Music schools and amateur orchestras need a music stand that pupils can set up, adjust and carry on their own. It serves seated and standing players. Between pieces, teachers also want to lay it flat as a small table for pencils, a tuner or a tablet. Pupils write on the music, so the surface behind the pages must be closed and firm. An open A4 book may overhang a little at the sides.

The stand lives in rehearsal rooms, halls and vans. It meets damp air, knocks and bare wooden floors, which it must not scratch. It is set up and taken down several times a week, without tools. When taken down, the section that holds the music goes on a locker shelf and the rest into a rack. Nothing else has to mate with it.

The maker is a mid-sized metal and plastic goods firm. It can call on casting, machining, wire forming, welding, moulding of plastics and rubber, tube and press work, plating and painting, and on the usual catalogues of standard parts.

| Target or limit | Value |
|---|---|
| Yearly volume | 20,000 |
| Surface behind the music | at least 300 mm wide, 230 mm high |
| Depth of the ledge under the music | at least 35 mm |
| Height of the ledge at a reading tilt | from 700 mm or lower to 950 mm or higher, without steps |
| Tilt | without steps over at least 80°, level included |
| Load | 2 kg in the middle of the surface, at any height and tilt, without slipping or tipping |
| Torque at any hand control | 2 N·m at most |
| Mass | 2.8 kg at most |
| Floor space | within a 750 mm circle |
| Taken down | music section within 400 x 400 x 100 mm; the rest 600 mm long at most |

## Design

**What 2 kg does to the stand**

I start with the load, because it sets every lock. The stand may weigh 2.8 kg and I expect about 2.5 kg, so with 20 N on the desk the floor carries about 44 N. The desk and the moving part of the column weigh about 15 N, so a height lock must hold about 35 N. That is little for a screw clamp. The hard case is the desk just short of level, where the load hangs beside the pivot and tries to turn it.

A second limit comes from the light weight. A stand like this tips from a gentle push at the top, so no adjustment may need a strong one.

**Height that still packs into 600 mm**

The simplest column is one tube with a long stem under the desk. It needs 250 mm of stroke and about 50 mm of guidance, and the tilt head takes another 45 mm. That puts 345 mm below the pivot. Even with the smallest allowed desk pivoted at its middle, the music section would be 345 + 115 = 460 mm long, and the shelf takes 400 mm.

So I put the stroke into two column tubes and keep the stem short. The lower tube is 30 x 1 mm and 470 mm long; the middle tube is 25 x 1.2 mm and 509 mm long. They slide 406 mm and still overlap by 50 mm at full height. The 19 x 2 mm stem plugs into a nylon bush at the top and adds 59 mm. A wing screw through a nut welded on the middle tube bears on it and locks it. At a tilt of 24° the ledge then runs from about 603 to 1,068 mm.

Two nylon guide shells on the middle tube's lower end run in the 28 mm bore. At full height they meet a shoulder in the height collar, so the tube cannot be pulled out. The collar is a split nylon moulding. Its lower half is pinched on the lower tube for good, and its upper half closes on the middle tube with a wing screw. At 1.5 N·m an M6 screw pulls about 1.5 / (0.2 x 0.006) = 1,250 N. Counting only two opposite faces at a friction of 0.2, that holds 500 N against the 35 N needed.

**Three legs on one screw**

Legs could hinge in a hub and rest on stop faces there. When the stand is about to tip, two feet carry 22 N each, 282 mm out from the hinge. A stop 12 mm from the hinge would see 22 x 282 / 12 = 517 N, and 0.1 mm of play there would become more than 2 mm at the foot. A brace from the leg to the bottom of the column acts 82 mm from the hinge and carries only 75 N.

I therefore use three braces and a hub that slides on the lower tube. Pushing the hub down spreads all three legs together. A welded pin stops it while the braces still rise 3.5°, short of level. A wing screw then presses a curved pad on the tube. The legs push the hub up with about 35 N, and the pad and the far side of the bore hold about 500 N. Raising the hub 231 mm folds the legs along the column.

The legs are 22 x 0.8 mm tube, 335 mm long. Bending at the brace rivet is 22 N x 148 mm over a section modulus of 272 mm³, or 12 MPa against a yield of 235 MPa, so the thin wall is enough. The feet touch the floor on a 628 mm circle. The line between two feet lies half a radius from the column, at 157 mm. The load on the level desk sits 70 mm out, well inside.

**Holding the tilt without steps**

A toothed joint has steps. A hinge with constant friction has none, but it must hold the worst case all the time. The pivot lies 60 mm above the ledge, which lifts the desk higher on the same tubes but leaves its middle 70 mm from the pivot. Just short of level, that is 20 N x 0.07 m = 1.4 N·m, plus 0.4 N·m for the desk itself. To overcome 1.8 N·m at the top edge takes 9 N. The raised, empty stand tips at about 24 N x 157 / 1,306 = 3 N, so the player would need a second hand on the column.

So the tilt gets a lock that opens. A bolt draws the two cheeks of a steel bracket against fibre washers on a nylon head. With a friction of 0.14 at a mean radius of 10 mm, two faces give 2.8 mm times the bolt force, so 1.8 N·m needs about 640 N. A disc spring under the nut makes that force repeatable: 550 N as drawn, and more as the bar is swung up to 43° further, where the spring lies flat. A quarter turn back past the drawn position frees the desk.

The bar slides through its nut. When the desk gets in its way, the player lays it along the desk, slides it through and gains another half turn, so wear can be taken up until the cheeks meet the head's spigots, after 2 x (0.8 - 0.5) = 0.6 mm.

**The desk and its weight**

The desk is one sheet, 350 x 260 mm, with a ledge folded from it. In steel of 0.91 mm it weighs about 0.75 kg, but by estimate 10 N at a top corner bends it about 9 mm, which is too soft to write on. Steel of 1.21 mm still bends about 4 mm, adds 0.25 kg at the very top and leaves less than 0.1 kg of the allowance. A flange folded back along the top and sides stiffens the edges, but the sheet can still twist.

So I take aluminium, 2.5 mm thick. A sheet's stiffness goes with its modulus times its thickness cubed: 70 x 2.5³ = 1,094 against 210 x 0.91³ = 158 for the thin steel. That is 6.9 times as much, so the corner gives 9 / 6.9 = 1.3 mm, and the desk weighs about 0.70 kg. The sheet costs more than steel. It is painted before riveting, which keeps it off the steel bracket in damp air.

**Making 20,000 a year**

The tubes are sawn from stock and, except for the stem, drilled in jigs. Desk, bracket and braces come from dies. All white metal is powder coated at 0.07 mm a face, and I leave room for that in every sliding fit. Hub, collar, head and pad are glass-filled nylon mouldings; bush and shells are plain nylon. All three wing knobs are moulded over the same M6 x 25 bolt, so one mould serves. The feet are moulded rubber, and two rubber pads go under the ledge. The tilt lock's nut and bar are cold headed and zinc plated. Screws, bolts, the other nuts, washers, rivets, stop pin, disc spring and clip are bought.

**Putting it together**

1. Weld the nut to the middle tube and the stop pin to the lower tube, then coat.
2. Put pad and nut into the hub from its bore and slide the hub on the lower tube, which shuts them in.
3. Rivet braces and legs, push on the feet and start the hub's wing screw.
4. Slide the collar on the middle tube, peg on the shells, push the tube into the lower one and the collar over its end, tighten the collar's lower screw and start its wing screw.
5. Snap in the top bush.
6. Rivet the bracket to the desk and glue on the pads.
7. Pinch the head on the stem and hang the friction washers on its spigots. Bring the desk to it, then fit bolt, spring, nut and bar.
8. Plug the desk in and fit the top wing screw.

**Against the brief**

- Surface 350 x 260 mm: met. Closed: met, though the rivet heads stand 2.2 mm proud under the pages and must be made flush. Firm to write on: not shown. 10 N at a top corner bends the sheet about 1.3 mm, but also turns the pivot with 10 x 0.2 = 2 N·m, over the 1.5 N·m as drawn, and the raised stand tips at 3 N; to be tried. Ledge 38.5 mm deep inside: met.
- Ledge height 603 to 1,068 mm: met, using both stages.
- Tilt 90°, upright to level: met.
- Load: tipping is met, with 157 mm against 70 mm. The height and hub clamps hold 500 N against 35 N by calculation; so does the stem's screw, against about 30 N. The tilt as drawn gives only 1.5 N·m, so for 2 kg on a desk just short of level the bar must be swung on; fully level, the desk rests on its stop. I estimate 2.5 N·m with the spring flat; to be tested.
- Hand torque 1.5 N·m at the knobs and about 1 N·m at the tilt's nut: met.
- Mass about 2.43 kg: met, though 5% over the 2.31 kg I had set myself.
- Floor circle 654 mm over the feet: met.
- Music section 350 x 357 x 84 mm with the bar laid along the desk, the rest about 535 mm long: met.
- Volume: the processes suit 20,000 a year; not costed.
- No tools, no scratched floors: met, with hand screws and rubber feet.
- Damp air: not met yet. Blackened screws and rivets rust, and powder hardly reaches inside the tubes; the first need zinc plating, the bores wax. Knocks and years of weekly use: not shown; drop and cycle tests are due.

These weak spots stay open:

- The 1.3 mm at a top corner is the sheet's own bending, scaled from an estimate, and leaves out any twist of the bracket. Before release that twist must be worked out, the tilt lock and the stance matched to a measured writing force, and the desk tried by writing at the corners. The tilt lock should be eased before the desk is moved by a corner.
- Hard tightening can mark the tubes. At 1.5 N·m the middle tube is near yield under its weld nut, and at 2 N·m the pad and the collar reach the nylon's limit locally. The nut's saddle must be widened, and pad and collar thickened.
- The bracket has 0.16 mm of play over the washers. At the tight end of the tolerances the open tilt will drag, so the cheeks need more play or a closer bending tolerance.
- The friction washers hang on spigots only 0.5 mm long during assembly, so the fixture must stand still.

design.py (build123d, millimetres) builds the pieces and their assembly, and ends with product, the parts list, where each made piece names the folder of its shop programs. Its other words: bodies: what moves as one, the first standing still; joins: how the copies of a body hold; joints: a tree, each at 0 in the pose drawn; after: joints that move first; holds_by: the pair that keeps a setting, or hand, or load; lifted: off the floor for this move; flexible: thin and springy; stops: copies that meet at the end of a range; loops: pins that close a linkage; order: each copy with the way it comes from, and how far; show: about six seconds of the product at work; set: formed after fitting; comes_out: pulls right out; bends: pressed aside as the other moves; carries: the load of its use; yearly: how many are made in a year; spec: the ratings, loads, sizes and flows of such a product.

FILE: design.py
"""Music stand: tilting sheet aluminium desk, telescoping column, folding tripod."""
from math import acos, asin, cos, degrees, hypot, radians, sin, sqrt

from build123d import *


UP = (Align.CENTER, Align.CENTER, Align.MIN)
DOWN = (Align.CENTER, Align.CENTER, Align.MAX)
DRAFT = 1
COAT = 0.07  # powder, on each face
PLAY, CLAMP_PLAY, SHELL_PLAY = 0.4, 0.35, 0.5  # on the diameter of the bare tubes

# Standard parts: M6 x 1, ISO 4032 nut, ISO 4017 and DIN 603 bolts, ISO 7089 washer, DIN 2093 disc spring, DIN 6799 clip
M6, PITCH, M6_CLEAR = 6, 1, 6.6
NUT_AF, NUT_H, BOLT_HEAD_H, WASHER_T = 10, 5.2, 4, 1.6
POCKET_AF = NUT_AF + 0.2
WELD_NUT_D, WELD_NUT_H, SADDLE_D, SADDLE_T = 11, 6, 16, 1.5
DISC_BORE, DISC_D, DISC_T, DISC_H, DISC_FREE = 6.2, 12.5, 0.7, 0.82, 1  # it presses with 550 N as fitted
CLIP_BORE, CLIP_D, CLIP_T = 4, 9, 0.7
RIVET_D, RIVET_HOLE, RIVET_PLAY, RIVET_HEAD_D, RIVET_HEAD_H = 5, 5.4, 0.25, 9, 2.2
RIVET_L = {"Hub rivet": 32, "Leg rivet": 28, "Desk rivet": 8}  # as bought: the grip and 0.6 d or more to roll over
BLIND_D, BLIND_L, BLIND_HOLE, SHOULDER_D, SHOULDER_HOLE = 4, 6, 4.3, 6, 6.4  # the braces turn on the shoulders

# Tripod
LEG_D, LEG_WALL, LEG_L = 22, 0.8, 335
LEG_END, LEG_ARM = 7, 153  # from the hub rivet to the leg's top end and to the brace rivet
LEG_WAYS = [-114 + 120 * k for k in range(3)]
BRACE_L, BRACE_W, BRACE_T, BRACE_RISE = 166, 12, 1.9, 3.5
JOGGLE_FROM, JOGGLE_TO, JOGGLE_R = 60, 152, 4
FOOT_D, FOOT_L, FOOT_SOLE, FOOT_R, FOOT_RIM, FOOT_STRETCH = 27, 27, 4, 4, 1, 1

# Leg hub, about the height of its rivets
RING_D, HUB_WALL, HUB_BOTTOM, HUB_TOP = 37, 3, -13, 29
FORK_PIVOT, FORK_REACH, FORK_TIP = 32, 41, 13.5
BLEND_R, BLEND_AT, BLEND_REACH, LIP_H = 18, 37.3, 24, 4
LOCK_WAY, LOCK_Z, LOCK_SPIN = 60, 4, 35
LOCK_SLOT, LOCK_REACH, LOCK_TOP = 26.5, 31, 15  # slot for nut and pad
PAD_H, PAD_W, PAD_PLAY, PAD_BACK, SHELF_FROM = 15.6, 9.8, 0.2, 18.5, 21  # back and shelf from the column's axis
STOP_D, STOP_L, STOP_WAY = 4, 8, 36  # the hub lands on this pin at full spread, clear of the folding legs and braces

# Column
LOWER_D, LOWER_WALL, LOWER_L = 30, 1, 470
MIDDLE_D, MIDDLE_WALL, MIDDLE_L = 25, 1.2, 509
BRACE_HOLE_Z = 8
SHELL_L, SHELL_W, PEG_D, PEG_HOLE, PEG_L = 50, 23, 5.7, 6, 2  # the shells' length is the tubes' least overlap
RISE = 165  # height left to pull out
COLLAR_WAY, COLLAR_SPIN = -57, 25
COLLAR_UP, COLLAR_DOWN, COLLAR_WALL, COLLAR_BEAD, BEAD_H, SLIT = 24, 26, 2.5, 1.2, 3, 4.5
EARS = [(19.5, 13), (22, -14)]  # radius and height of the two pinch screws
EAR_D, EAR_SEAT, EAR_NUT, EAR_BACK = 14.5, 8.2, -5, -10.5
PINCH_L = 20
TOP_WAY, TOP_DROP, TOP_SPIN = 95, 21, 55
RIM_D, RIM_H = 26.5, 3
BUSH_L, BUSH_MOUTH, RIB_W, BUSH_SLOT = 50, 23, 2, 9
PIP_D, PIP_H, PIP_DROP, TONGUE_W, TONGUE_L, TONGUE_GAP = 4.5, 0.7, 26, 6, 18, 1.2  # the bush's catch
STEM_D, STEM_WALL, STEM_L, STEM_IN = 19, 2, 140, 79  # it slides in the bush and adds to the height

# Wing screws
WING_SPAN, WING_T, WING_WEB, WING_RIM, WING_ROOT = 34, 8, 3, 3.5, 9
KNOB_H, NECK_D, BOSS_D = 25, 12.5, 15
EMBED, STUD_L, STUDS = 5, 25, ("Hub stud", "Top stud", "Height stud")  # one length, for one mould

# Desk
DESK_W, DESK_H, DESK_T, DESK_CORNER, LEDGE, BEND_R = 350, 260, 2.5, 10, 41, 1.5
DESK_BEND = 2.5  # inside radius: the aluminium needs its own thickness
DESK_RIVETS = [60, 110, 160]
LEDGE_PAD_L, LEDGE_PAD_W, LEDGE_PAD_T, LEDGE_PAD_R, LEDGE_PAD_X = 52, 35, 2, 2, 123
TILT = 24

# Tilt head, about the pivot bolt, which lies behind the lowest desk rivet
HEAD_D, HEAD_W, HEAD_WALL, HEAD_BOSS, NOSE_T, NOSE_REACH = 29, 23, 3, 15.5, 4, 20
SOCKET_D, SOCKET_NECK, SOCKET_TOP, SOCKET_L = 25, 22.6, 17, 45  # diameters, then depths under the bolt
SOCKET_EAR = 16.5, -34  # radius and height of the socket's pinch screw
FRICTION_BORE, FRICTION_D, FRICTION_T, SPIGOT_H = 12, 28, 0.8, 0.5
BRACKET_T, WEB, CHEEK_R, CHEEK_TIP, BRACKET_END = 1.52, 18, 15, 8, 12
CHEEK_PLAY = 0.15  # each bare cheek to its friction washer: room for the coat, and play that the bolt draws shut
PIVOT_L, PIVOT_HOLE, NECK_AF, NECK_L, NECK_SQUARE, NECK_CLEAR = 35, 6.3, 6.4, 4, 6.7, 9.5
LEVER_NUT_D, LEVER_NUT_L, LEVER_NUT_EDGE, HANDLE_AT, HANDLE_HOLE = 14, 18, 0.6, 11, 5.3

# Tommy bar: laid along the desk, it slides through the lever nut for another half turn
HANDLE_D, HANDLE_L, HANDLE_CHAMFER, HANDLE_SWING = 5, 96, 0.6, 15
HANDLE_HEAD_D, HANDLE_HEAD_H, GROOVE_AT, GROOVE_W = 6.2, 2.5, 2, CLIP_T + 0.05  # head and clip keep it in the nut

# Places that follow from the sizes
JOGGLE = (LOWER_D - LEG_D) / 2
LEG_ANGLE = degrees(acos((BRACE_L * cos(radians(BRACE_RISE)) - FORK_PIVOT) / LEG_ARM))
SOLE = LEG_L - LEG_END + FOOT_SOLE
HUB_Z = (SOLE - FOOT_R) * sin(radians(LEG_ANGLE)) + (FOOT_D / 2 - FOOT_R) * cos(radians(LEG_ANGLE)) + FOOT_R
BRACE_Z = HUB_Z - LEG_ARM * sin(radians(LEG_ANGLE)) - BRACE_L * sin(radians(BRACE_RISE))
LOWER_Z = BRACE_Z - BRACE_HOLE_Z
COLLAR_Z = LOWER_Z + LOWER_L
MIDDLE_Z = COLLAR_Z - SHELL_L - RISE
BUSH_Z = MIDDLE_Z + MIDDLE_L
PIVOT_Z = BUSH_Z - STEM_IN + STEM_L + SOCKET_TOP
COLLAR_NARROW, COLLAR_WIDE = (MIDDLE_D + CLAMP_PLAY) / 2, LOWER_D / 2 + COAT + 0.01
SHELL_R, BUSH_R = MIDDLE_D / 2 + COAT, MIDDLE_D / 2 - MIDDLE_WALL - 0.1
FORK_GAP = LEG_D + 1
FORK_W = FORK_GAP + 2 * HUB_WALL
SHELF_Z, ROOF_Z = LOCK_Z - PAD_H / 2 - PAD_PLAY, LOCK_Z + PAD_H / 2 + PAD_PLAY
CHEEK_X = HEAD_W / 2 + FRICTION_T + CHEEK_PLAY + BRACKET_T
BRACKET_HOLES = [z - DESK_RIVETS[0] for z in DESK_RIVETS]
BRACKET_TOP = BRACKET_HOLES[-1] + BRACKET_END
CHEEK = [(CHEEK_R, -CHEEK_R, CHEEK_R), (CHEEK_R, CHEEK_R + 3, CHEEK_R), (CHEEK_TIP - WEB, BRACKET_TOP, 4)]  # corners: y, z, radius
HUB_GRIP = FORK_W
LEG_GRIP = round(LEG_D + BRACE_T + 2 * RIVET_PLAY, 1)
SHOULDER_L = BRACE_T + 2 * RIVET_PLAY
DESK_GRIP = round(DESK_T + BRACKET_T, 2)

# Tubes: diameter, wall, length, and holes through one wall as (diameter, height, direction)
LOWER_TUBE = LOWER_D, LOWER_WALL, LOWER_L, [(BLIND_HOLE, BRACE_HOLE_Z, way + 90) for way in LEG_WAYS]
MIDDLE_TUBE = MIDDLE_D, MIDDLE_WALL, MIDDLE_L, [(PEG_HOLE, SHELL_L / 2, 0), (PEG_HOLE, SHELL_L / 2, 180),
                                                (M6_CLEAR, MIDDLE_L - TOP_DROP, 0), (PIP_D, MIDDLE_L - PIP_DROP, -90)]
STEM = STEM_D, STEM_WALL, STEM_L, []
LEG = LEG_D, LEG_WALL, LEG_L, [(RIVET_HOLE, z, way) for z in (LEG_END, LEG_END + LEG_ARM) for way in (90, 270)]


def tube(d, wall, length, holes):
    with BuildPart() as part:
        Cylinder(d / 2, length, align=UP)
        Cylinder(d / 2 - wall, length, align=UP, mode=Mode.SUBTRACT)
        for size, z, way in holes:
            with Locations(radial(way, 0, z)):
                Cylinder(size / 2, d, align=UP, mode=Mode.SUBTRACT)
    return part.part


def radial(way, r, z, spin=0):
    """A place whose z axis points out from the column."""
    return Rot(0, 0, way) * Pos(r, 0, z) * Rot(0, 90, 0) * Rot(0, 0, spin)


def make_lower_tube():
    return tube(*LOWER_TUBE)


def make_middle_tube():
    return tube(*MIDDLE_TUBE)


def make_stem():
    return tube(*STEM)


def make_leg():
    return tube(*LEG)


def make_brace():
    """The joggle steps from the side of the column to the side of the thinner leg."""
    with BuildPart() as brace:
        with BuildSketch(Plane.XZ.shift_origin((0, 0, BRACE_T / 2))):
            with BuildLine():
                FilletPolyline((-BRACE_W, 0), (JOGGLE_FROM, 0), (JOGGLE_TO, -JOGGLE), (BRACE_L + BRACE_W, -JOGGLE), radius=JOGGLE_R + BRACE_T / 2)
                offset(amount=BRACE_T / 2)
            make_face()
        extrude(amount=BRACE_W, both=True)
        with BuildSketch():
            with Locations((BRACE_L / 2, 0)):
                SlotCenterToCenter(BRACE_L, BRACE_W)
            Circle(SHOULDER_HOLE / 2, mode=Mode.SUBTRACT)
            with Locations((BRACE_L, 0)):
                Circle(RIVET_HOLE / 2, mode=Mode.SUBTRACT)
        extrude(amount=2 * JOGGLE, both=True, mode=Mode.INTERSECT)
    return brace.part


def make_foot():
    with BuildPart() as foot:
        Cylinder(FOOT_D / 2, FOOT_L, align=DOWN)
        fillet(foot.edges().sort_by(Axis.Z)[-1], FOOT_R)
        fillet(foot.edges().sort_by(Axis.Z)[0], FOOT_RIM)
        with Locations((0, 0, -FOOT_SOLE)):
            Cylinder((LEG_D - FOOT_STRETCH) / 2, FOOT_L, align=DOWN, mode=Mode.SUBTRACT)
    return foot.part


def fork(width, start, end, drop):
    """A drafted block under the sloping roof of a fork, or under a ceiling that lies lower by drop."""
    with BuildPart() as block:
        with BuildSketch(Plane.XY.offset(HUB_BOTTOM)):
            with Locations(((start + end) / 2, 0)):
                RectangleRounded(end - start, width, 1)
        extrude(amount=HUB_TOP - HUB_BOTTOM, taper=DRAFT / 2)
        with BuildSketch(Plane.XZ.shift_origin((0, 0, -drop))):
            with BuildLine():
                roof = RadiusArc((FORK_REACH, FORK_TIP), (LOWER_D / 2, HUB_TOP - LIP_H), -60)
                Polyline(roof @ 1, (0, HUB_TOP - LIP_H), (0, 2 * HUB_BOTTOM), (end + 1, 2 * HUB_BOTTOM), (end + 1, FORK_TIP), roof @ 0)
            make_face()
        extrude(amount=width, both=True, mode=Mode.INTERSECT)
    return block.part


def hub_bore(sign):
    """The bore opens upward (1) and downward (-1) from its waist at the wing screw."""
    with BuildPart() as bore:
        with BuildSketch(Plane((0, 0, LOCK_Z), z_dir=(0, 0, sign))):
            Circle((LOWER_D + PLAY) / 2)
        extrude(amount=HUB_TOP, taper=-DRAFT / 2)
    return bore.part


def lock_boss(top):
    with BuildPart() as boss:
        with BuildSketch(Plane.XY.offset(HUB_BOTTOM)):
            with PolarLocations(LOCK_REACH / 2, 1, LOCK_WAY):
                RectangleRounded(LOCK_REACH, POCKET_AF + 2 * HUB_WALL + 1, 3)
        extrude(amount=top - HUB_BOTTOM, taper=DRAFT / 2)
    return boss.part


def lock_window():
    """Opens upward, and so leaves a shelf under the pad's arms."""
    with BuildPart() as window:
        with BuildSketch(Plane.XY.offset(SHELF_Z)):
            with PolarLocations((SHELF_FROM + LOCK_SLOT) / 2, 1, LOCK_WAY):
                Rectangle(LOCK_SLOT - SHELF_FROM, POCKET_AF)
        extrude(amount=HUB_TOP, taper=-DRAFT / 2)
    return window.part


def hub_blends():
    """They run from fork to fork, under a shoulder that slopes away from the ring's lip."""
    top = HUB_TOP - LIP_H
    with BuildPart() as blends:
        with BuildSketch(Plane.XZ):
            Polygon((0, HUB_BOTTOM), (BLEND_REACH, HUB_BOTTOM), (BLEND_REACH - 0.3, top - LIP_H), (LOWER_D / 2, top), (0, top), align=None)
        revolve(axis=Axis.Z)
        with BuildSketch(Plane.XY.offset(HUB_BOTTOM)):
            with PolarLocations(BLEND_AT, 3, LOCK_WAY):
                Circle(BLEND_R)
        extrude(amount=HUB_TOP - HUB_BOTTOM, taper=-DRAFT / 2, mode=Mode.SUBTRACT)
    return blends.part


def hub_body():
    with BuildPart() as body:
        with BuildSketch(Plane.XY.offset(HUB_BOTTOM)):
            Circle(RING_D / 2)
        extrude(amount=HUB_TOP - HUB_BOTTOM, taper=DRAFT / 2)
        fillet(body.edges().sort_by(Axis.Z)[-1], 1)
        add([hub_blends(), lock_boss(LOCK_TOP)])
        with PolarLocations(0, 3):
            add(fork(FORK_W, LOWER_D / 4, FORK_REACH, 0))
    return body.part


def hub_moulding():
    with BuildPart() as hub:
        add(hub_body())
        with BuildPart(mode=Mode.SUBTRACT):  # room for the legs
            with PolarLocations(0, 3):
                add(fork(FORK_GAP, LOWER_D / 4, FORK_REACH + 2, HUB_WALL))
            with Locations((0, 0, HUB_BOTTOM)):
                Cone(RING_D / 2 - 0.4, RING_D / 2, HUB_TOP - HUB_BOTTOM, align=UP, mode=Mode.SUBTRACT)
            add(lock_boss(HUB_TOP), mode=Mode.SUBTRACT)  # its walls run on into the ring
        add([hub_bore(1), hub_bore(-1), lock_window()], mode=Mode.SUBTRACT)
        for reach, ceiling in ((SHELF_FROM + 0.5, ROOF_Z), (LOCK_SLOT, SHELF_Z - HUB_WALL)):  # slot for the pad, and coring under the shelf
            with BuildSketch(Plane.XY.offset(HUB_BOTTOM)):
                with PolarLocations(reach / 2, 1, LOCK_WAY):
                    Rectangle(reach, POCKET_AF + 0.4)
            extrude(amount=ceiling - HUB_BOTTOM, taper=DRAFT / 2, mode=Mode.SUBTRACT)
    return hub.part


def make_leg_hub():
    with BuildPart() as hub:
        add(hub_moulding())
        with PolarLocations(FORK_PIVOT, 3):
            Cylinder(RIVET_HOLE / 2, FORK_W + 1, rotation=(90, 0, 0), mode=Mode.SUBTRACT)
        with Locations(radial(LOCK_WAY, 0, LOCK_Z)):
            Cylinder(M6_CLEAR / 2, LOCK_REACH + 1, align=UP, mode=Mode.SUBTRACT)
    return hub.part


def make_pressure_pad():
    """Two arms cradle the nut. Both go in from the hub's bore, between shelf and roof, and the column shuts them in."""
    with BuildPart() as pad:
        with BuildSketch(Plane.XY.offset(PAD_BACK)):
            RectangleRounded(PAD_H, PAD_W, 1)
        extrude(amount=-PAD_BACK / 2, taper=DRAFT)
        with BuildSketch(Plane.XY.offset(PAD_BACK)):
            RectangleRounded(PAD_H, PAD_W, 1)
        extrude(amount=LOCK_SLOT - PAD_BACK - 2 * PAD_PLAY, taper=DRAFT)
        with BuildSketch(Plane.XY.offset(PAD_BACK)):
            RegularPolygon(POCKET_AF / 2, 6, major_radius=False)
        extrude(amount=LOCK_SLOT - PAD_BACK, taper=-DRAFT / 2, mode=Mode.SUBTRACT)
        with Locations((0, 0, -COAT)):  # the coated tube's own radius, so that the whole face bears
            Cylinder(LOWER_D / 2 + COAT, 2 * PAD_H, rotation=(0, 90, 0), mode=Mode.SUBTRACT)
    return pad.part


def make_guide_shell():
    with BuildPart() as shell:
        Cylinder((LOWER_D - SHELL_PLAY) / 2 - LOWER_WALL, SHELL_L)
        chamfer(shell.edges().sort_by(Axis.Z)[0], 0.5, 2, reference=shell.faces().sort_by(Axis.Z)[0])  # lead-in
        Cylinder(SHELL_R, SHELL_L, mode=Mode.SUBTRACT)
        Box(LOWER_D, SHELL_W, SHELL_L, align=(Align.MIN, Align.CENTER, Align.CENTER), mode=Mode.INTERSECT)
        with Locations(radial(0, MIDDLE_D / 2 - PEG_L, 0)):
            Cylinder(PEG_D / 2, PEG_L + 0.5, align=UP)
    return shell.part


def pinch_ears(r, z):
    """A lug along x, for a screw along y; the slit parts it into two ears."""
    with BuildPart() as lug:
        for plane, reach in ((Plane.XZ, -EAR_BACK), (Plane.XZ.reverse(), EAR_SEAT)):
            with BuildSketch(plane.shift_origin((r - 5, 0, z))):
                SlotCenterToCenter(10, EAR_D)
            extrude(amount=reach, taper=DRAFT)
    return lug.part


def pinch_holes(r, z):
    with BuildPart() as holes:
        with BuildSketch(Plane.XZ.shift_origin((r, 0, z))):
            Circle(M6_CLEAR / 2)
        extrude(amount=EAR_D, both=True)
        with BuildSketch(Plane.XZ.shift_origin((r, 0, z)).offset(-EAR_NUT)):
            RegularPolygon(POCKET_AF / 2, 6, major_radius=False)
        extrude(amount=EAR_D)
    return holes.part


def make_height_collar():
    """The shoulder at z = 0 sits on the lower tube. The slit and the ears point along x."""
    narrow, wide = COLLAR_NARROW, COLLAR_WIDE
    with BuildPart() as collar:
        with BuildSketch(Plane.XZ):
            Polygon((0, -COLLAR_DOWN), (wide + COLLAR_WALL, -COLLAR_DOWN), (wide + COLLAR_WALL, -1), (narrow + COLLAR_WALL, 6),
                    (narrow + COLLAR_WALL, COLLAR_UP), (0, COLLAR_UP), align=None)
            with Locations((narrow + COLLAR_WALL - 1, COLLAR_UP - BEAD_H / 2), (wide + COLLAR_WALL - 1, BEAD_H / 2 - COLLAR_DOWN)):
                RectangleRounded(2 * (1 + COLLAR_BEAD), BEAD_H, 0.6)
        revolve(axis=Axis.Z)
        add([pinch_ears(*ear) for ear in EARS])
        Cylinder(narrow, COLLAR_UP, align=UP, mode=Mode.SUBTRACT)
        Cylinder(wide, COLLAR_DOWN, align=DOWN, mode=Mode.SUBTRACT)
        Box(2 * LOWER_D, SLIT, 2 * COLLAR_DOWN, align=(Align.MIN, Align.CENTER, Align.CENTER), mode=Mode.SUBTRACT)
        add([pinch_holes(*ear) for ear in EARS], mode=Mode.SUBTRACT)
    return collar.part


def bush_socket():
    """Drafted, with four straight ribs that guide the stem, and a funnel that leads it in."""
    r = (STEM_D + PLAY) / 2
    with BuildPart() as socket:
        with BuildSketch(Plane.XY.offset(-BUSH_L)):
            Circle(r + 0.1)
        extrude(amount=BUSH_L + RIM_H, taper=-DRAFT / 2)
        with PolarLocations(0, 2, 45, 180):
            Box(MIDDLE_D, RIB_W, 3 * BUSH_L, mode=Mode.SUBTRACT)
        Cylinder(r, BUSH_L, align=DOWN)
        Cone(r, BUSH_MOUTH / 2, RIM_H, align=UP)
    return socket.part


def bush_slot():
    """Passes the top screw, clears the weld, and lets the sleeve spring to the tube's bore."""
    with BuildPart() as slot:
        with BuildSketch(Plane.YZ.shift_origin((0, 0, -BUSH_L))):
            SlotOverall(2 * (BUSH_L - TOP_DROP + SADDLE_D / 2), BUSH_SLOT, rotation=90)
        extrude(amount=2 * MIDDLE_D)
    return slot.part


def make_top_bush():
    with BuildPart() as bush:
        Cylinder(RIM_D / 2, RIM_H, align=UP)
        fillet(bush.edges().sort_by(Axis.Z)[-1], 1.2)
        Cylinder(BUSH_R, BUSH_L, align=DOWN)
        chamfer(bush.edges().sort_by(Axis.Z)[0], 0.6)
        seat = radial(-90, BUSH_R, -PIP_DROP)
        with BuildPart():  # catch with a lead-in, snaps into the tube's wall
            with Locations(seat):
                Cylinder(PIP_D / 2 - 0.25, 2 * PIP_H)
            split(bisect_by=Plane(seat * Pos(-1, 0, PIP_H) * Rot(0, 14, 0)), keep=Keep.BOTTOM)
        with BuildSketch(Plane.XZ.shift_origin((0, 0, TONGUE_W / 2 - PIP_DROP - TONGUE_L))):  # frees the catch's tongue
            Rectangle(TONGUE_W + 2 * TONGUE_GAP, TONGUE_L + TONGUE_GAP, align=(Align.CENTER, Align.MIN))
            Rectangle(TONGUE_W, TONGUE_L, align=(Align.CENTER, Align.MIN), mode=Mode.SUBTRACT)
        extrude(amount=MIDDLE_D, mode=Mode.SUBTRACT)
        add([bush_socket(), bush_slot()], mode=Mode.SUBTRACT)
    return bush.part

def make_wing_knob():
    tip = WING_SPAN / 2
    with BuildPart() as knob:
        with BuildSketch(Plane.XZ) as wing:
            with BuildLine():
                crown = ThreePointArc((-tip, KNOB_H - 7), (0, KNOB_H), (tip, KNOB_H - 7))
                Polyline(crown @ 1, (tip, WING_ROOT), (-tip, WING_ROOT), crown @ 0)
            make_face()
            fillet(wing.vertices(), 4.5)
        extrude(amount=WING_T / 2, both=True, taper=DRAFT)
        fillet(knob.faces().sort_by(Axis.Y)[0].edges() + knob.faces().sort_by(Axis.Y)[-1].edges(), 2)
        with BuildSketch(Plane.XZ.offset(WING_WEB / 2)):
            add(offset(wing.sketch_local, -WING_RIM, mode=Mode.PRIVATE))
        recess = extrude(amount=WING_T / 2, mode=Mode.SUBTRACT)
        mirror(recess, Plane.XZ, mode=Mode.SUBTRACT)
        with BuildSketch(Plane.XZ):
            with BuildLine():
                side = Polyline((0, EMBED + 2 * BOLT_HEAD_H), (0, 0), (NECK_D / 2, 0), (BOSS_D / 2, EMBED), (BOSS_D / 2, EMBED + BOLT_HEAD_H))
                RadiusArc(side @ 1, side @ 0, -BOSS_D / 2 - 2)
            make_face()
        revolve(axis=Axis.Z)
        with Locations((0, 0, EMBED)):
            add(make_hex_bolt(EMBED), mode=Mode.SUBTRACT)
    return knob.part

def head_socket():
    """A lead-in, a straight seat with a shoulder for the stem's end, and a slit that lets it close."""
    r = STEM_D / 2 + COAT + 0.01
    with BuildPart() as socket:
        with BuildSketch(Plane.XZ):
            Polygon((0, -SOCKET_L), (r + 0.6, -SOCKET_L), (r, 1 - SOCKET_L), (r, -SOCKET_TOP), (r - 1, -SOCKET_TOP),
                    (r - 1.1, 4.5 - SOCKET_TOP), (0, 4.5 - SOCKET_TOP), align=None)
        revolve(axis=Axis.Z)
        with Locations((0, 0, -SOCKET_L)):
            Box(SLIT, SOCKET_D, SOCKET_L - SOCKET_TOP, align=(Align.CENTER, Align.MIN, Align.MIN))
    return socket.part


def make_pivot_head():
    """The bolt clamps a solid boss above the stem's end; a pinch screw draws the slit socket shut."""
    with BuildPart() as head:
        with BuildSketch(Plane.YZ):
            Circle(HEAD_D / 2)
        extrude(amount=HEAD_W / 2, both=True, taper=DRAFT)
        with BuildSketch(Plane.YZ):  # spigots centre the friction washers
            Circle(FRICTION_BORE / 2 - 0.15)
        extrude(amount=HEAD_W / 2 + SPIGOT_H, both=True)
        with BuildSketch(Plane.XZ):  # the socket widens below the bracket's cheeks
            Polygon((0, 0), (0, -SOCKET_L), (SOCKET_D / 2, -SOCKET_L), (SOCKET_D / 2, -CHEEK_R - 3), (SOCKET_NECK / 2, -CHEEK_R), (SOCKET_NECK / 2, 0), align=None)
        revolve(axis=Axis.Z)
        add(pinch_ears(*SOCKET_EAR), rotation=(0, 0, 90))
        with BuildSketch(Plane.YZ):  # the bracket's web meets one nose when level, the other when upright
            Polygon((4, 10), (7, WEB), (NOSE_REACH, WEB), (NOSE_REACH, WEB - 5), (12, -6), align=None)
            Polygon((-10, -4), (-WEB, -7), (-WEB, 1 - CHEEK_R), (-10, -2 * CHEEK_R), align=None)
        extrude(amount=NOSE_T / 2, both=True)
        with BuildSketch(Plane.YZ.offset(HEAD_WALL / 2)):
            Circle(HEAD_D / 2 - HEAD_WALL - 0.2)
            Circle(HEAD_BOSS / 2 + 0.2, mode=Mode.SUBTRACT)
        groove = extrude(amount=HEAD_W / 2, taper=-DRAFT, mode=Mode.SUBTRACT)
        mirror(groove, Plane.YZ, mode=Mode.SUBTRACT)
        add(head_socket(), mode=Mode.SUBTRACT)
        for plane, size in ((Plane.YZ, PIVOT_HOLE), (Plane.YZ.reverse(), PIVOT_HOLE), (Plane.YZ.reverse().offset(HEAD_W / 2 - NECK_L), NECK_CLEAR)):
            with BuildSketch(plane):
                Circle(size / 2)
            extrude(amount=HEAD_W / 2 + SPIGOT_H, taper=-DRAFT, mode=Mode.SUBTRACT)
        add(pinch_holes(*SOCKET_EAR), rotation=(0, 0, 90), mode=Mode.SUBTRACT)
    return head.part


def make_bracket():
    back = -WEB - BRACKET_T
    with BuildPart() as bracket:
        with BuildSketch(Plane.XY.offset(-CHEEK_R)):
            with Locations((0, WEB)):
                RectangleRounded(2 * CHEEK_X, 2 * (WEB - back), BEND_R + BRACKET_T)
                RectangleRounded(2 * (CHEEK_X - BRACKET_T), 4 * WEB, BEND_R, mode=Mode.SUBTRACT)
        extrude(amount=CHEEK_R + BRACKET_TOP)
        with BuildSketch(Plane.YZ) as side:
            Polygon((back, -CHEEK_R), *[corner[:2] for corner in CHEEK], (back, BRACKET_TOP), align=None)
            for y, z, r in CHEEK:
                fillet(side.vertices().sort_by_distance((y, z))[0], r)
        extrude(amount=CHEEK_X, both=True, mode=Mode.INTERSECT)
        with Locations(radial(0, 0, 0)):
            Cylinder(M6_CLEAR / 2, CHEEK_X, align=UP, mode=Mode.SUBTRACT)
            Box(NECK_SQUARE, NECK_SQUARE, CHEEK_X, align=DOWN, mode=Mode.SUBTRACT)  # for the DIN 603 square neck
        with Locations(*[radial(-90, 0, z) for z in BRACKET_HOLES]):
            Cylinder(RIVET_HOLE / 2, -back, align=UP, mode=Mode.SUBTRACT)
    return bracket.part


def make_desk():
    with BuildPart() as desk:
        with BuildSketch(Plane.YZ) as section:
            Polygon((0, 0), (0, DESK_H), (-DESK_T, DESK_H), (-DESK_T, DESK_T), (-LEDGE, DESK_T), (-LEDGE, 0), align=None)
            fillet(section.vertices().sort_by_distance((0, 0))[0], DESK_BEND + DESK_T)
            fillet(section.vertices().sort_by_distance((-DESK_T, DESK_T))[0], DESK_BEND)
        extrude(amount=DESK_W / 2, both=True)
        fillet(desk.edges().filter_by(Axis.Y).group_by(Axis.Z)[-1] + desk.edges().filter_by(Axis.Z).group_by(Axis.Y)[0], DESK_CORNER)
        with Locations(*[radial(-90, 0, z) for z in DESK_RIVETS]):
            Cylinder(RIVET_HOLE / 2, DESK_T, align=UP, mode=Mode.SUBTRACT)
    return desk.part


def make_ledge_pad():
    with BuildPart() as pad:
        with BuildSketch():
            RectangleRounded(LEDGE_PAD_L, LEDGE_PAD_W, LEDGE_PAD_R)
        extrude(amount=LEDGE_PAD_T)
    return pad.part


def make_lever_nut():
    with BuildPart() as nut:
        Cylinder(LEVER_NUT_D / 2, LEVER_NUT_L, align=UP)
        chamfer(nut.edges().filter_by(GeomType.CIRCLE), LEVER_NUT_EDGE)
        Cylinder(M6 / 2, LEVER_NUT_L, align=UP, mode=Mode.SUBTRACT)
        with Locations((0, 0, HANDLE_AT)):
            Cylinder(HANDLE_HOLE / 2, LEVER_NUT_D, rotation=(0, 90, 0), mode=Mode.SUBTRACT)
    return nut.part


def make_lever_handle():
    with BuildPart() as handle:
        Cylinder(HANDLE_D / 2, HANDLE_L, align=UP)
        chamfer(handle.edges().sort_by(Axis.Z)[0], HANDLE_CHAMFER)
        with Locations((0, 0, HANDLE_L)):
            Cylinder(HANDLE_HEAD_D / 2, HANDLE_HEAD_H, align=DOWN)
        chamfer(handle.edges().sort_by(Axis.Z)[-1], 2 * HANDLE_CHAMFER)
        with BuildSketch(Plane.XY.offset(GROOVE_AT)):
            Circle(HANDLE_D)
            Circle(CLIP_BORE / 2, mode=Mode.SUBTRACT)
        extrude(amount=GROOVE_W, mode=Mode.SUBTRACT)
    return handle.part


def make_handle_clip():
    with BuildPart() as clip:
        add(make_washer(CLIP_BORE, CLIP_D, CLIP_T))
        Box(CLIP_D, 0.8 * CLIP_BORE, CLIP_T, align=(Align.MIN, Align.CENTER, Align.MIN), mode=Mode.SUBTRACT)
    return clip.part


def make_hex_bolt(length):
    with BuildPart() as bolt:
        with BuildSketch():
            RegularPolygon(NUT_AF / 2, 6, major_radius=False)
        extrude(amount=BOLT_HEAD_H)
        Cylinder(M6 / 2, length, align=DOWN)
    return bolt.part


def make_pinch_screw():
    """ISO 4762."""
    with BuildPart() as screw:
        Cylinder(5, 6, align=UP)
        chamfer(screw.edges().sort_by(Axis.Z)[-1], 0.6)
        Cylinder(M6 / 2, PINCH_L, align=DOWN)
        with BuildSketch(Plane.XY.offset(6)):
            RegularPolygon(2.5, 6, major_radius=False)
        extrude(amount=-3.3, mode=Mode.SUBTRACT)
    return screw.part


def make_pivot_bolt():
    with BuildPart() as bolt:
        add(dome(16, 3.5))
        with BuildSketch():
            RectangleRounded(NECK_AF, NECK_AF, 0.5)
        extrude(amount=-NECK_L)
        Cylinder(M6 / 2, PIVOT_L, align=DOWN)
    return bolt.part


def make_nut():  # chamfers are left out
    with BuildPart() as nut:
        with BuildSketch():
            RegularPolygon(NUT_AF / 2, 6, major_radius=False, rotation=90)
            Circle(M6 / 2, mode=Mode.SUBTRACT)
        extrude(amount=NUT_H)
    return nut.part


def make_weld_nut():
    """Its foot is curved to the middle tube, and spreads the screw's thrust."""
    axis = Locations(Pos(0, 0, -MIDDLE_D / 2) * Rot(0, 90, 0))
    with BuildPart() as nut:
        Cylinder(SADDLE_D / 2, MIDDLE_D)
        with axis:
            Cylinder(MIDDLE_D / 2 + SADDLE_T, 2 * SADDLE_D, mode=Mode.INTERSECT)
        Cylinder(WELD_NUT_D / 2, WELD_NUT_H, align=UP)
        with axis:
            Cylinder(MIDDLE_D / 2, 2 * SADDLE_D, mode=Mode.SUBTRACT)
        Cylinder(M6 / 2, 2 * WELD_NUT_H, mode=Mode.SUBTRACT)
    return nut.part


def make_stop_pin():
    with BuildPart() as pin:
        Cylinder(STOP_D / 2, STOP_L, align=UP)  # the weld flange is left out
        chamfer(pin.edges().sort_by(Axis.Z)[-1], 0.5)
    return pin.part


def make_washer(bore, outside, thickness):
    return tube(outside, (outside - bore) / 2, thickness, [])


def make_disc_spring():
    rise = DISC_H - DISC_T
    with BuildPart() as disc:
        with BuildSketch(Plane.XZ):
            Polygon((DISC_BORE / 2, rise), (DISC_D / 2, 0), (DISC_D / 2, DISC_T), (DISC_BORE / 2, DISC_H), align=None)
        revolve(axis=Axis.Z)
    return disc.part


def dome(d, height):
    with BuildPart() as head:
        r = (d * d / 4 + height * height) / (2 * height)
        with Locations((0, 0, height - r)):
            Sphere(r)
        split(bisect_by=Plane.XY)
    return head.part


def make_rivet(grip):
    """Semi-tubular, as set."""
    with BuildPart() as rivet:
        Cylinder(RIVET_D / 2, grip, align=DOWN)
        add(dome(RIVET_HEAD_D, RIVET_HEAD_H))
        with Locations((0, 0, -grip)):  # the rolled-over tail
            Cylinder(3.75, 0.9, align=DOWN)
            fillet(rivet.edges().sort_by(Axis.Z)[0], 0.6)
            Cylinder(1.7, 2, mode=Mode.SUBTRACT)
    return rivet.part


def make_column_rivet():
    """Blind, set from outside: the bulb draws the tube's wall against the shoulder, and the brace stays free."""
    with BuildPart() as rivet:
        add(dome(RIVET_HEAD_D, RIVET_HEAD_H))
        Cylinder(SHOULDER_D / 2, SHOULDER_L, align=DOWN)
        Cylinder(BLIND_D / 2, SHOULDER_L + BLIND_L - 2, align=DOWN)
        with Locations((0, 0, -SHOULDER_L - LOWER_WALL - 0.3)):  # the bulb bridges the tube's curve
            Cylinder(0.75 * BLIND_D, 1.5, align=DOWN)
    return rivet.part


SIDEWAYS = Rot(-90, 0, 0)  # z along y
legs = [Rot(0, 0, way) * Pos(FORK_PIVOT, 0, HUB_Z) * Rot(0, LEG_ANGLE, 0) for way in LEG_WAYS]
braces = [Rot(0, 0, way) * Pos(0, LOWER_D / 2 + RIVET_PLAY, BRACE_Z) * Rot(0, -BRACE_RISE, 0) * SIDEWAYS for way in LEG_WAYS]
hub = Pos(0, 0, HUB_Z) * Rot(0, 0, LEG_WAYS[0])
lock = hub * radial(LOCK_WAY, 0, LOCK_Z)
collar = Pos(0, 0, COLLAR_Z) * Rot(0, 0, COLLAR_WAY)
ears = [at * Pos(r, 0, z) * SIDEWAYS for at, (r, z) in zip((collar, collar, Pos(0, 0, PIVOT_Z) * Rot(0, 0, 90)), (*EARS, SOCKET_EAR))]
middle = Pos(0, 0, MIDDLE_Z) * Rot(0, 0, TOP_WAY)
top = radial(TOP_WAY, 0, BUSH_Z - TOP_DROP)
knobs = [lock * Pos(0, 0, PAD_BACK + STUD_L - EMBED) * Rot(0, 0, LOCK_SPIN),
         top * Pos(0, 0, STEM_D / 2 + STUD_L - EMBED) * Rot(0, 0, TOP_SPIN),
         ears[0] * Pos(0, 0, EAR_SEAT + WASHER_T) * Rot(0, 0, COLLAR_SPIN)]
bracket = Pos(0, 0, PIVOT_Z) * Rot(-TILT, 0, 0)
desk = bracket * Pos(0, -WEB - BRACKET_T, -DESK_RIVETS[0])
lever = radial(0, CHEEK_X + DISC_H, PIVOT_Z, HANDLE_SWING)
handle = lever * Pos(-LEVER_NUT_D / 2 - GROOVE_AT - CLIP_T, 0, HANDLE_AT) * Rot(0, 90, 0)
stop_pin = radial(STOP_WAY, LOWER_D / 2, HUB_Z + HUB_BOTTOM - STOP_D / 2)

if __name__ == "__main__":
    leg, brace, foot, knob, shell, ledge_pad = make_leg(), make_brace(), make_foot(), make_wing_knob(), make_guide_shell(), make_ledge_pad()
    nut, washer, stud = make_nut(), make_washer(6.4, 12, WASHER_T), make_hex_bolt(STUD_L)
    assembly = Compound(children=[
        Pos(0, 0, LOWER_Z) * make_lower_tube(),  # Lower tube-1
        stop_pin * make_stop_pin(),  # Stop pin-1
        hub * make_leg_hub(),  # Leg hub-1
        lock * make_pressure_pad(),  # Pressure pad-1
        lock * Pos(0, 0, LOCK_SLOT - NUT_H) * Rot(0, 0, 90) * nut,  # Nut-1
        *[at * radial(0, -LEG_END, 0) * leg for at in legs],  # Leg
        *[at * radial(0, SOLE, 0) * foot for at in legs],  # Foot
        *[at * brace for at in braces],  # Brace
        *[at * radial(90, HUB_GRIP / 2, 0) * make_rivet(HUB_GRIP) for at in legs],  # Hub rivet
        *[at * Pos(LEG_ARM, 0, 0) * radial(90, LEG_GRIP - LEG_D / 2, 0) * make_rivet(LEG_GRIP) for at in legs],  # Leg rivet
        *[at * Pos(0, 0, BRACE_T + RIVET_PLAY) * make_column_rivet() for at in braces],  # Column rivet
        collar * make_height_collar(),  # Height collar-1
        *[at * Pos(0, 0, EAR_NUT - NUT_H) * Rot(0, 0, 90) * nut for at in ears],  # Nut
        *[at * Pos(0, 0, EAR_SEAT) * washer for at in ears],  # Washer
        *[at * Pos(0, 0, EAR_SEAT + WASHER_T) * make_pinch_screw() for at in ears[1:]],  # Pinch screw
        middle * make_middle_tube(),  # Middle tube-1
        *[middle * Pos(0, 0, SHELL_L / 2) * Rot(0, 0, way) * shell for way in (0, 180)],  # Guide shell
        top * Pos(0, 0, MIDDLE_D / 2) * make_weld_nut(),  # Weld nut-1
        middle * Pos(0, 0, MIDDLE_L) * make_top_bush(),  # Top bush-1
        *[at * knob for at in knobs],  # Wing knob
        knobs[0] * Pos(0, 0, EMBED) * stud,  # Hub stud-1
        knobs[1] * Pos(0, 0, EMBED) * stud,  # Top stud-1
        knobs[2] * Pos(0, 0, EMBED) * stud,  # Height stud-1
        Pos(0, 0, BUSH_Z - STEM_IN) * make_stem(),  # Stem-1
        Pos(0, 0, PIVOT_Z) * make_pivot_head(),  # Pivot head-1
        *[radial(way, HEAD_W / 2, PIVOT_Z) * make_washer(FRICTION_BORE, FRICTION_D, FRICTION_T) for way in (0, 180)],  # Friction washer
        bracket * make_bracket(),  # Bracket-1
        bracket * radial(180, CHEEK_X, 0) * make_pivot_bolt(),  # Pivot bolt-1
        bracket * radial(0, CHEEK_X, 0) * make_disc_spring(),  # Disc spring-1
        lever * make_lever_nut(),  # Lever nut-1
        handle * make_lever_handle(),  # Lever handle-1
        handle * Pos(0, 0, GROOVE_AT) * make_handle_clip(),  # Handle clip-1
        desk * make_desk(),  # Desk-1
        *[desk * radial(-90, DESK_T, z) * make_rivet(DESK_GRIP) for z in DESK_RIVETS],  # Desk rivet
        *[desk * Pos(x, -DESK_BEND - DESK_T - LEDGE_PAD_W / 2, -LEDGE_PAD_T) * ledge_pad for x in (-LEDGE_PAD_X, LEDGE_PAD_X)],  # Ledge pad
    ])


def point(place):
    return list(place.position)


def way_of(place, sign=1):
    return list(Plane(place).z_dir * sign)


def made(name, material, finish, **more):
    return {name: {"folder": name.lower().replace(" ", "_"), "material": material, "finish": finish, **more}}


def thread(male, start, end):
    return {"male": male, "d": M6, "pitch": PITCH, "from": start, "to": end}


def hub_height(leg_angle):
    """Height of the hub rivets above the column rivets, with the braces pointing up."""
    return LEG_ARM * sin(radians(leg_angle)) + sqrt(BRACE_L ** 2 - (FORK_PIVOT + LEG_ARM * cos(radians(leg_angle))) ** 2)


def brace_angle(fold):
    """Angle of the braces above level, with the hub raised by fold."""
    rise = HUB_Z + fold - BRACE_Z
    span = hypot(FORK_PIVOT, rise)
    return degrees(asin(rise / span) - acos((span ** 2 + BRACE_L ** 2 - LEG_ARM ** 2) / (2 * span * BRACE_L)))


def wing_screw(name, on, place, engaged):
    """One turn frees the clamp; engaged is the way until the screw is out of its nut."""
    return {"name": name, "type": "screw", "on": on, "moves": name, "at": point(place), "axis": way_of(place), "pitch": PITCH,
            "range": [0, 360 * engaged / PITCH], "comes_out": True}


def wing_steps(name, stud, n):
    # the knob is moulded round its stud, not pushed on
    return [{"group": name, "steps": [{"put": [stud]}, {"put": [f"Wing knob-{n}"], "from": way_of(knobs[n - 1]), "travel": 20}]},
            {"put": ["@" + name], "from": way_of(knobs[n - 1]), "travel": 30}]


WHITE, BLACK = "white paint", "black plastic"  # the white is powder coat
NYLON, TUBING, SHEET = "PA6-GF30", "mild steel S235", "steel DC01"
X, Z = [1, 0, 0], [0, 0, 1]
THREE = (1, 2, 3)
FOLDED = 90.2  # leg angle
FOLD = hub_height(FOLDED) - hub_height(LEG_ANGLE)
DROP = COLLAR_Z + COLLAR_UP - (BUSH_Z - TOP_DROP - SADDLE_D / 2)
STEM_DROP = BUSH_Z + RIM_H - (PIVOT_Z - SOCKET_L)
ALONG = -TILT - HANDLE_SWING  # the bar lies along the desk
TIGHT = 360 * (DISC_T - DISC_H) / PITCH  # the disc spring lies flat
REACH, SLIDE = HANDLE_L - GROOVE_AT - CLIP_T - LEVER_NUT_D / 2, HANDLE_L - GROOVE_AT - CLIP_T - LEVER_NUT_D - HANDLE_HEAD_H
LOOSE = ALONG + 180 + degrees(asin((WEB + BRACKET_T - HANDLE_HEAD_D / 2) / (REACH - 2 * HANDLE_CHAMFER)))  # its head meets the desk's back
sides = [way_of(at) for at in braces]

product = {
    "name": "Music stand",
    "yearly": 20000,

    "pieces": {
        **made("Lower tube", TUBING, WHITE), **made("Middle tube", TUBING, WHITE), **made("Stem", TUBING, WHITE), **made("Leg", TUBING, WHITE),
        **made("Desk", "aluminium EN AW-5754", WHITE), **made("Bracket", SHEET, WHITE), **made("Brace", SHEET, WHITE),
        **made("Leg hub", NYLON, BLACK), **made("Pivot head", NYLON, BLACK), **made("Wing knob", NYLON, BLACK), **made("Height collar", NYLON, BLACK),
        **made("Top bush", "PA6", BLACK), **made("Guide shell", "PA6", BLACK), **made("Pressure pad", NYLON, BLACK),
        **made("Foot", "rubber", "black rubber"), **made("Ledge pad", "rubber", "black rubber"),
        **made("Lever nut", "cold-heading steel C10C", "zinc steel", threads=[thread(False, [0, 0, 0], [0, 0, LEVER_NUT_L])]),
        **made("Lever handle", "bolt steel 23MnB4", "zinc steel"),
        "Nut": {"bought": "ISO4032 M6", "finish": "blackened steel"},
        "Washer": {"bought": "ISO7089 M6", "finish": "blackened steel"},
        "Pinch screw": {"bought": f"ISO4762 M6x{PINCH_L}", "finish": "blackened steel"},
        **{name: {"bought": f"ISO4017 M6x{STUD_L}", "finish": "blackened steel"} for name in STUDS},
        **{name: {"bought": f"semi-tubular rivet {RIVET_D} x {RIVET_L[name]}", "finish": finish, "set": True}
           for name, finish in zip(RIVET_L, ("blackened steel", "blackened steel", "chrome"))},
        "Column rivet": {"bought": f"blind shoulder rivet {BLIND_D} x {BLIND_L}, shoulder {SHOULDER_D} x {SHOULDER_L:.1f}", "finish": "blackened steel", "set": True},
        "Stop pin": {"bought": f"weld pin ISO 13918 UT {STOP_D} x {STOP_L}", "material": TUBING, "finish": WHITE, "grams": 0.8},
        "Weld nut": {"bought": f"saddle weld nut M6 for {MIDDLE_D} mm tube", "material": TUBING, "finish": WHITE, "grams": 5,
                     "threads": [thread(False, [0, 0, 0], [0, 0, WELD_NUT_H])]},
        "Pivot bolt": {"bought": f"square neck bolt DIN 603 M6x{PIVOT_L} 8.8", "material": "steel", "finish": "zinc steel", "grams": 11,
                       "threads": [thread(True, [0, 0, 18 - PIVOT_L], [0, 0, -PIVOT_L])]},
        "Friction washer": {"bought": f"fibre washer {FRICTION_BORE} x {FRICTION_D} x {FRICTION_T}", "material": "phenolic laminate", "finish": BLACK, "grams": 0.5},
        "Disc spring": {"bought": f"disc spring DIN 2093 A {DISC_D}, {DISC_FREE} high when free", "material": "spring steel", "finish": "blackened steel",
                        "grams": 0.5, "flexible": True},
        "Handle clip": {"bought": f"DIN6799 {CLIP_BORE}", "finish": "blackened steel"},
    },
    "bodies": {
        "column": ["Lower tube-1"],
        "hub": ["Leg hub-1", "Pressure pad-1", "Nut-1", *[f"Hub rivet-{n}" for n in THREE]],
        **{f"leg {n}": [f"Leg-{n}", f"Foot-{n}", f"Leg rivet-{n}"] for n in THREE},
        **{f"brace {n}": [f"Brace-{n}"] for n in THREE},
        "slider": ["Middle tube-1", "Weld nut-1", "Top bush-1", "Guide shell-1", "Guide shell-2"],
        "stem": ["Stem-1", "Pivot head-1", "Pinch screw-2", "Washer-3", "Nut-4", "Friction washer-1", "Friction washer-2"],
        "desk": ["Desk-1", "Bracket-1", "Pivot bolt-1", "Disc spring-1", "Ledge pad-1", "Ledge pad-2", *[f"Desk rivet-{n}" for n in THREE]],
        "lever": ["Lever nut-1"],
        "bar": ["Lever handle-1", "Handle clip-1"],
        "hub screw": ["Wing knob-1", "Hub stud-1"],
        "top screw": ["Wing knob-2", "Top stud-1"],
        "height screw": ["Wing knob-3", "Height stud-1"],
    },

    "joins": [
        ["Weld nut-1", "Middle tube-1", "weld"],  # projection welded above and below the hole
        ["Stop pin-1", "Lower tube-1", "weld"],  # stud welded, so that the bore stays smooth for the guide shells
        ["Height collar-1", "Lower tube-1", "clamp"], ["Top bush-1", "Middle tube-1", "snap"], ["Pivot head-1", "Stem-1", "clamp"],
        *[[f"Ledge pad-{n}", "Desk-1", "glue"] for n in (1, 2)],
        *[[f"Foot-{n}", f"Leg-{n}", "press"] for n in THREE],  # stretched on
        *[[f"Wing knob-{n}", f"{stud}-1", "overmould"] for n, stud in zip(THREE, STUDS)],
    ],
    "joints": [
        {"name": "fold", "type": "slide", "on": "column", "moves": "hub", "at": point(hub), "axis": Z, "range": [0, FOLD],
         "after": {"hub screw": 360}, "holds_by": ["Pressure pad-1", "Lower tube-1"], "lifted": True},
        *[{"name": f"leg {n}", "type": "hinge", "on": "hub", "moves": f"leg {n}", "at": point(at), "axis": side,
           "range": [0, FOLDED - LEG_ANGLE]} for n, at, side in zip(THREE, legs, sides)],
        *[{"name": f"brace {n}", "type": "hinge", "on": "column", "moves": f"brace {n}", "at": point(at), "axis": side,
           "range": [BRACE_RISE - brace_angle(FOLD), 0]} for n, at, side in zip(THREE, braces, sides)],
        {"name": "height", "type": "turn-slide", "on": "column", "moves": "slider", "at": point(collar), "axis": Z, "range": {"slide": [DROP, RISE]},
         "after": {"height screw": 360}, "holds_by": ["Height collar-1", "Middle tube-1"]},
        {"name": "plug", "type": "turn-slide", "on": "slider", "moves": "stem", "at": [0, 0, BUSH_Z], "axis": Z, "range": {"slide": [STEM_DROP, STEM_IN + RIM_H]},
         "after": {"top screw": 360}, "holds_by": ["Top stud-1", "Stem-1"], "comes_out": True},
        {"name": "tilt", "type": "hinge", "on": "stem", "moves": "desk", "at": point(bracket), "axis": [-1, 0, 0], "range": [-TILT, 90 - TILT],
         "after": {"lever": 90}, "holds_by": ["Friction washer-1", "Bracket-1"]},
        {"name": "lever", "type": "screw", "on": "desk", "moves": "lever", "at": point(lever), "axis": X, "pitch": PITCH, "range": [TIGHT, LOOSE]},
        {"name": "bar", "type": "slide", "on": "lever", "moves": "bar", "at": point(handle), "axis": way_of(handle, -1), "range": [0, SLIDE],
         "after": {"lever": ALONG}, "holds_by": "hand"},
        wing_screw("hub screw", "hub", knobs[0], LOCK_SLOT - PAD_BACK),
        wing_screw("top screw", "slider", knobs[1], (MIDDLE_D - STEM_D) / 2 + WELD_NUT_H),
        wing_screw("height screw", "column", knobs[2], NUT_H),
    ],
    "bends": [["Disc spring-1", "Lever nut-1"]],
    "loops": [{"between": [f"brace {n}", f"leg {n}"], "at": point(at * Pos(LEG_ARM, LEG_D / 2, 0)), "axis": side} for n, at, side in zip(THREE, legs, sides)],
    "stops": [
        {"joint": "fold", "at": 0, "between": ["Leg hub-1", "Stop pin-1"]}, {"joint": "fold", "at": FOLD, "between": ["Foot-2", "Brace-1"]},
        {"joint": "height.slide", "at": DROP, "between": ["Weld nut-1", "Height collar-1"]},
        {"joint": "height.slide", "at": RISE, "between": ["Guide shell-1", "Height collar-1"]},
        {"joint": "plug.slide", "at": STEM_DROP, "between": ["Pivot head-1", "Top bush-1"]},
        {"joint": "lever", "at": LOOSE, "between": ["Lever handle-1", "Desk-1"]},
        {"joint": "bar", "at": 0, "between": ["Handle clip-1", "Lever nut-1"]}, {"joint": "bar", "at": SLIDE, "between": ["Lever handle-1", "Lever nut-1"]},
        *[{"joint": "tilt", "at": end, "between": ["Bracket-1", "Pivot head-1"]} for end in (-TILT, 90 - TILT)],
    ],
    "order": [
        {"put": ["Lower tube-1"]}, {"put": ["Stop pin-1"], "from": way_of(stop_pin), "travel": 10},
        {"group": "hub", "steps": [
            {"put": ["Leg hub-1"]},
            {"group": "pad", "steps": [{"put": ["Pressure pad-1"]}, {"put": ["Nut-1"], "from": way_of(lock), "travel": 10}]},
            {"put": ["@pad"], "path": [way_of(lock, -SHELF_FROM), [0, 0, 40]]}]},
        {"put": ["@hub"], "from": Z, "travel": 400},
        *[step for n, side in zip(THREE, sides) for step in (
            {"put": [f"Brace-{n}"], "from": side, "travel": 20}, {"put": [f"Column rivet-{n}"], "from": side, "travel": 20})],
        *[step for n, at, side in zip(THREE, legs, sides) for step in (
            {"put": [f"Leg-{n}"], "from": way_of(at * radial(0, 0, 0)), "travel": 40},
            {"put": [f"Hub rivet-{n}", f"Leg rivet-{n}"], "from": side, "travel": 40},
            {"put": [f"Foot-{n}"], "from": way_of(at * radial(0, 0, 0)), "travel": 30})],
        *wing_steps("hub screw", "Hub stud-1", 1),
        {"group": "slider", "steps": [
            {"put": ["Middle tube-1"]}, {"put": ["Weld nut-1"], "from": way_of(top), "travel": 10},
            {"put": ["Height collar-1"], "from": [0, 0, -1], "travel": 250},
            {"put": ["Guide shell-1"], "from": way_of(top), "travel": 15}, {"put": ["Guide shell-2"], "from": way_of(top, -1), "travel": 15}]},
        {"put": ["@slider"], "from": Z, "travel": 230},
        {"put": ["Nut-2", "Nut-3"], "from": way_of(ears[0], -1), "travel": 15},
        {"put": ["Washer-1", "Washer-2"], "from": way_of(ears[0]), "travel": 15},
        {"put": ["Pinch screw-1"], "from": way_of(ears[1]), "travel": 30},
        *wing_steps("height screw", "Height stud-1", 3),
        {"put": ["Top bush-1"], "from": Z, "travel": 60},
        {"group": "desk", "steps": [
            {"put": ["Desk-1"]}, {"put": ["Bracket-1"], "from": way_of(desk * SIDEWAYS), "travel": 20},
            {"put": [f"Desk rivet-{n}" for n in THREE], "from": way_of(desk * SIDEWAYS, -1), "travel": 15},
            {"put": ["Ledge pad-1", "Ledge pad-2"], "from": way_of(desk, -1), "travel": 10}]},
        {"group": "head", "steps": [
            {"put": ["Stem-1"]}, {"put": ["Pivot head-1"], "from": Z, "travel": 50},
            {"put": ["Nut-4"], "from": X, "travel": 15}, {"put": ["Washer-3"], "from": way_of(ears[2]), "travel": 15},
            {"put": ["Pinch screw-2"], "from": way_of(ears[2]), "travel": 30},
            # the stem stands still in its fixture: the washers hang on the spigots, and the bracket's cheeks shut them in
            {"put": ["Friction washer-1"], "from": X, "travel": 15}, {"put": ["Friction washer-2"], "from": [-1, 0, 0], "travel": 15},
            {"put": ["@desk"], "from": way_of(desk * SIDEWAYS, -1), "travel": 50},
            {"put": ["Pivot bolt-1"], "from": [-1, 0, 0], "travel": 45},
            {"put": ["Disc spring-1"], "from": X, "travel": 15}, {"put": ["Lever nut-1"], "from": X, "travel": 15},
            {"put": ["Lever handle-1"], "from": way_of(handle), "travel": 25},
            {"put": ["Handle clip-1"], "from": X, "travel": 10}]},
        {"put": ["@head"], "from": Z, "travel": 100},
        *wing_steps("top screw", "Top stud-1", 2),
    ],
    "show": [
        {"move": {"height screw": 360, "lever": 90}, "seconds": 0.6},
        {"move": {"height.slide": RISE}, "seconds": 1},
        {"move": {"tilt": 90 - TILT}, "seconds": 1},
        {"move": {"tilt": 0, "height.slide": DROP}, "seconds": 1.4},
        {"move": {"height screw": 0, "lever": 0, "hub screw": 360}, "seconds": 0.5},
        {"move": {"fold": FOLD}, "seconds": 1.2},
        {"move": {"fold": 0}, "seconds": 1},
    ],
    "carries": [{"on": ["Desk-1"], "newtons": 20}],
    "spec": {"grams": 2310, "loads": [{"joint": "lever", "newtons": 100}, *[{"joint": f"{name} screw", "newton_metres": 1.5} for name in ("hub", "top", "height")]]},
}
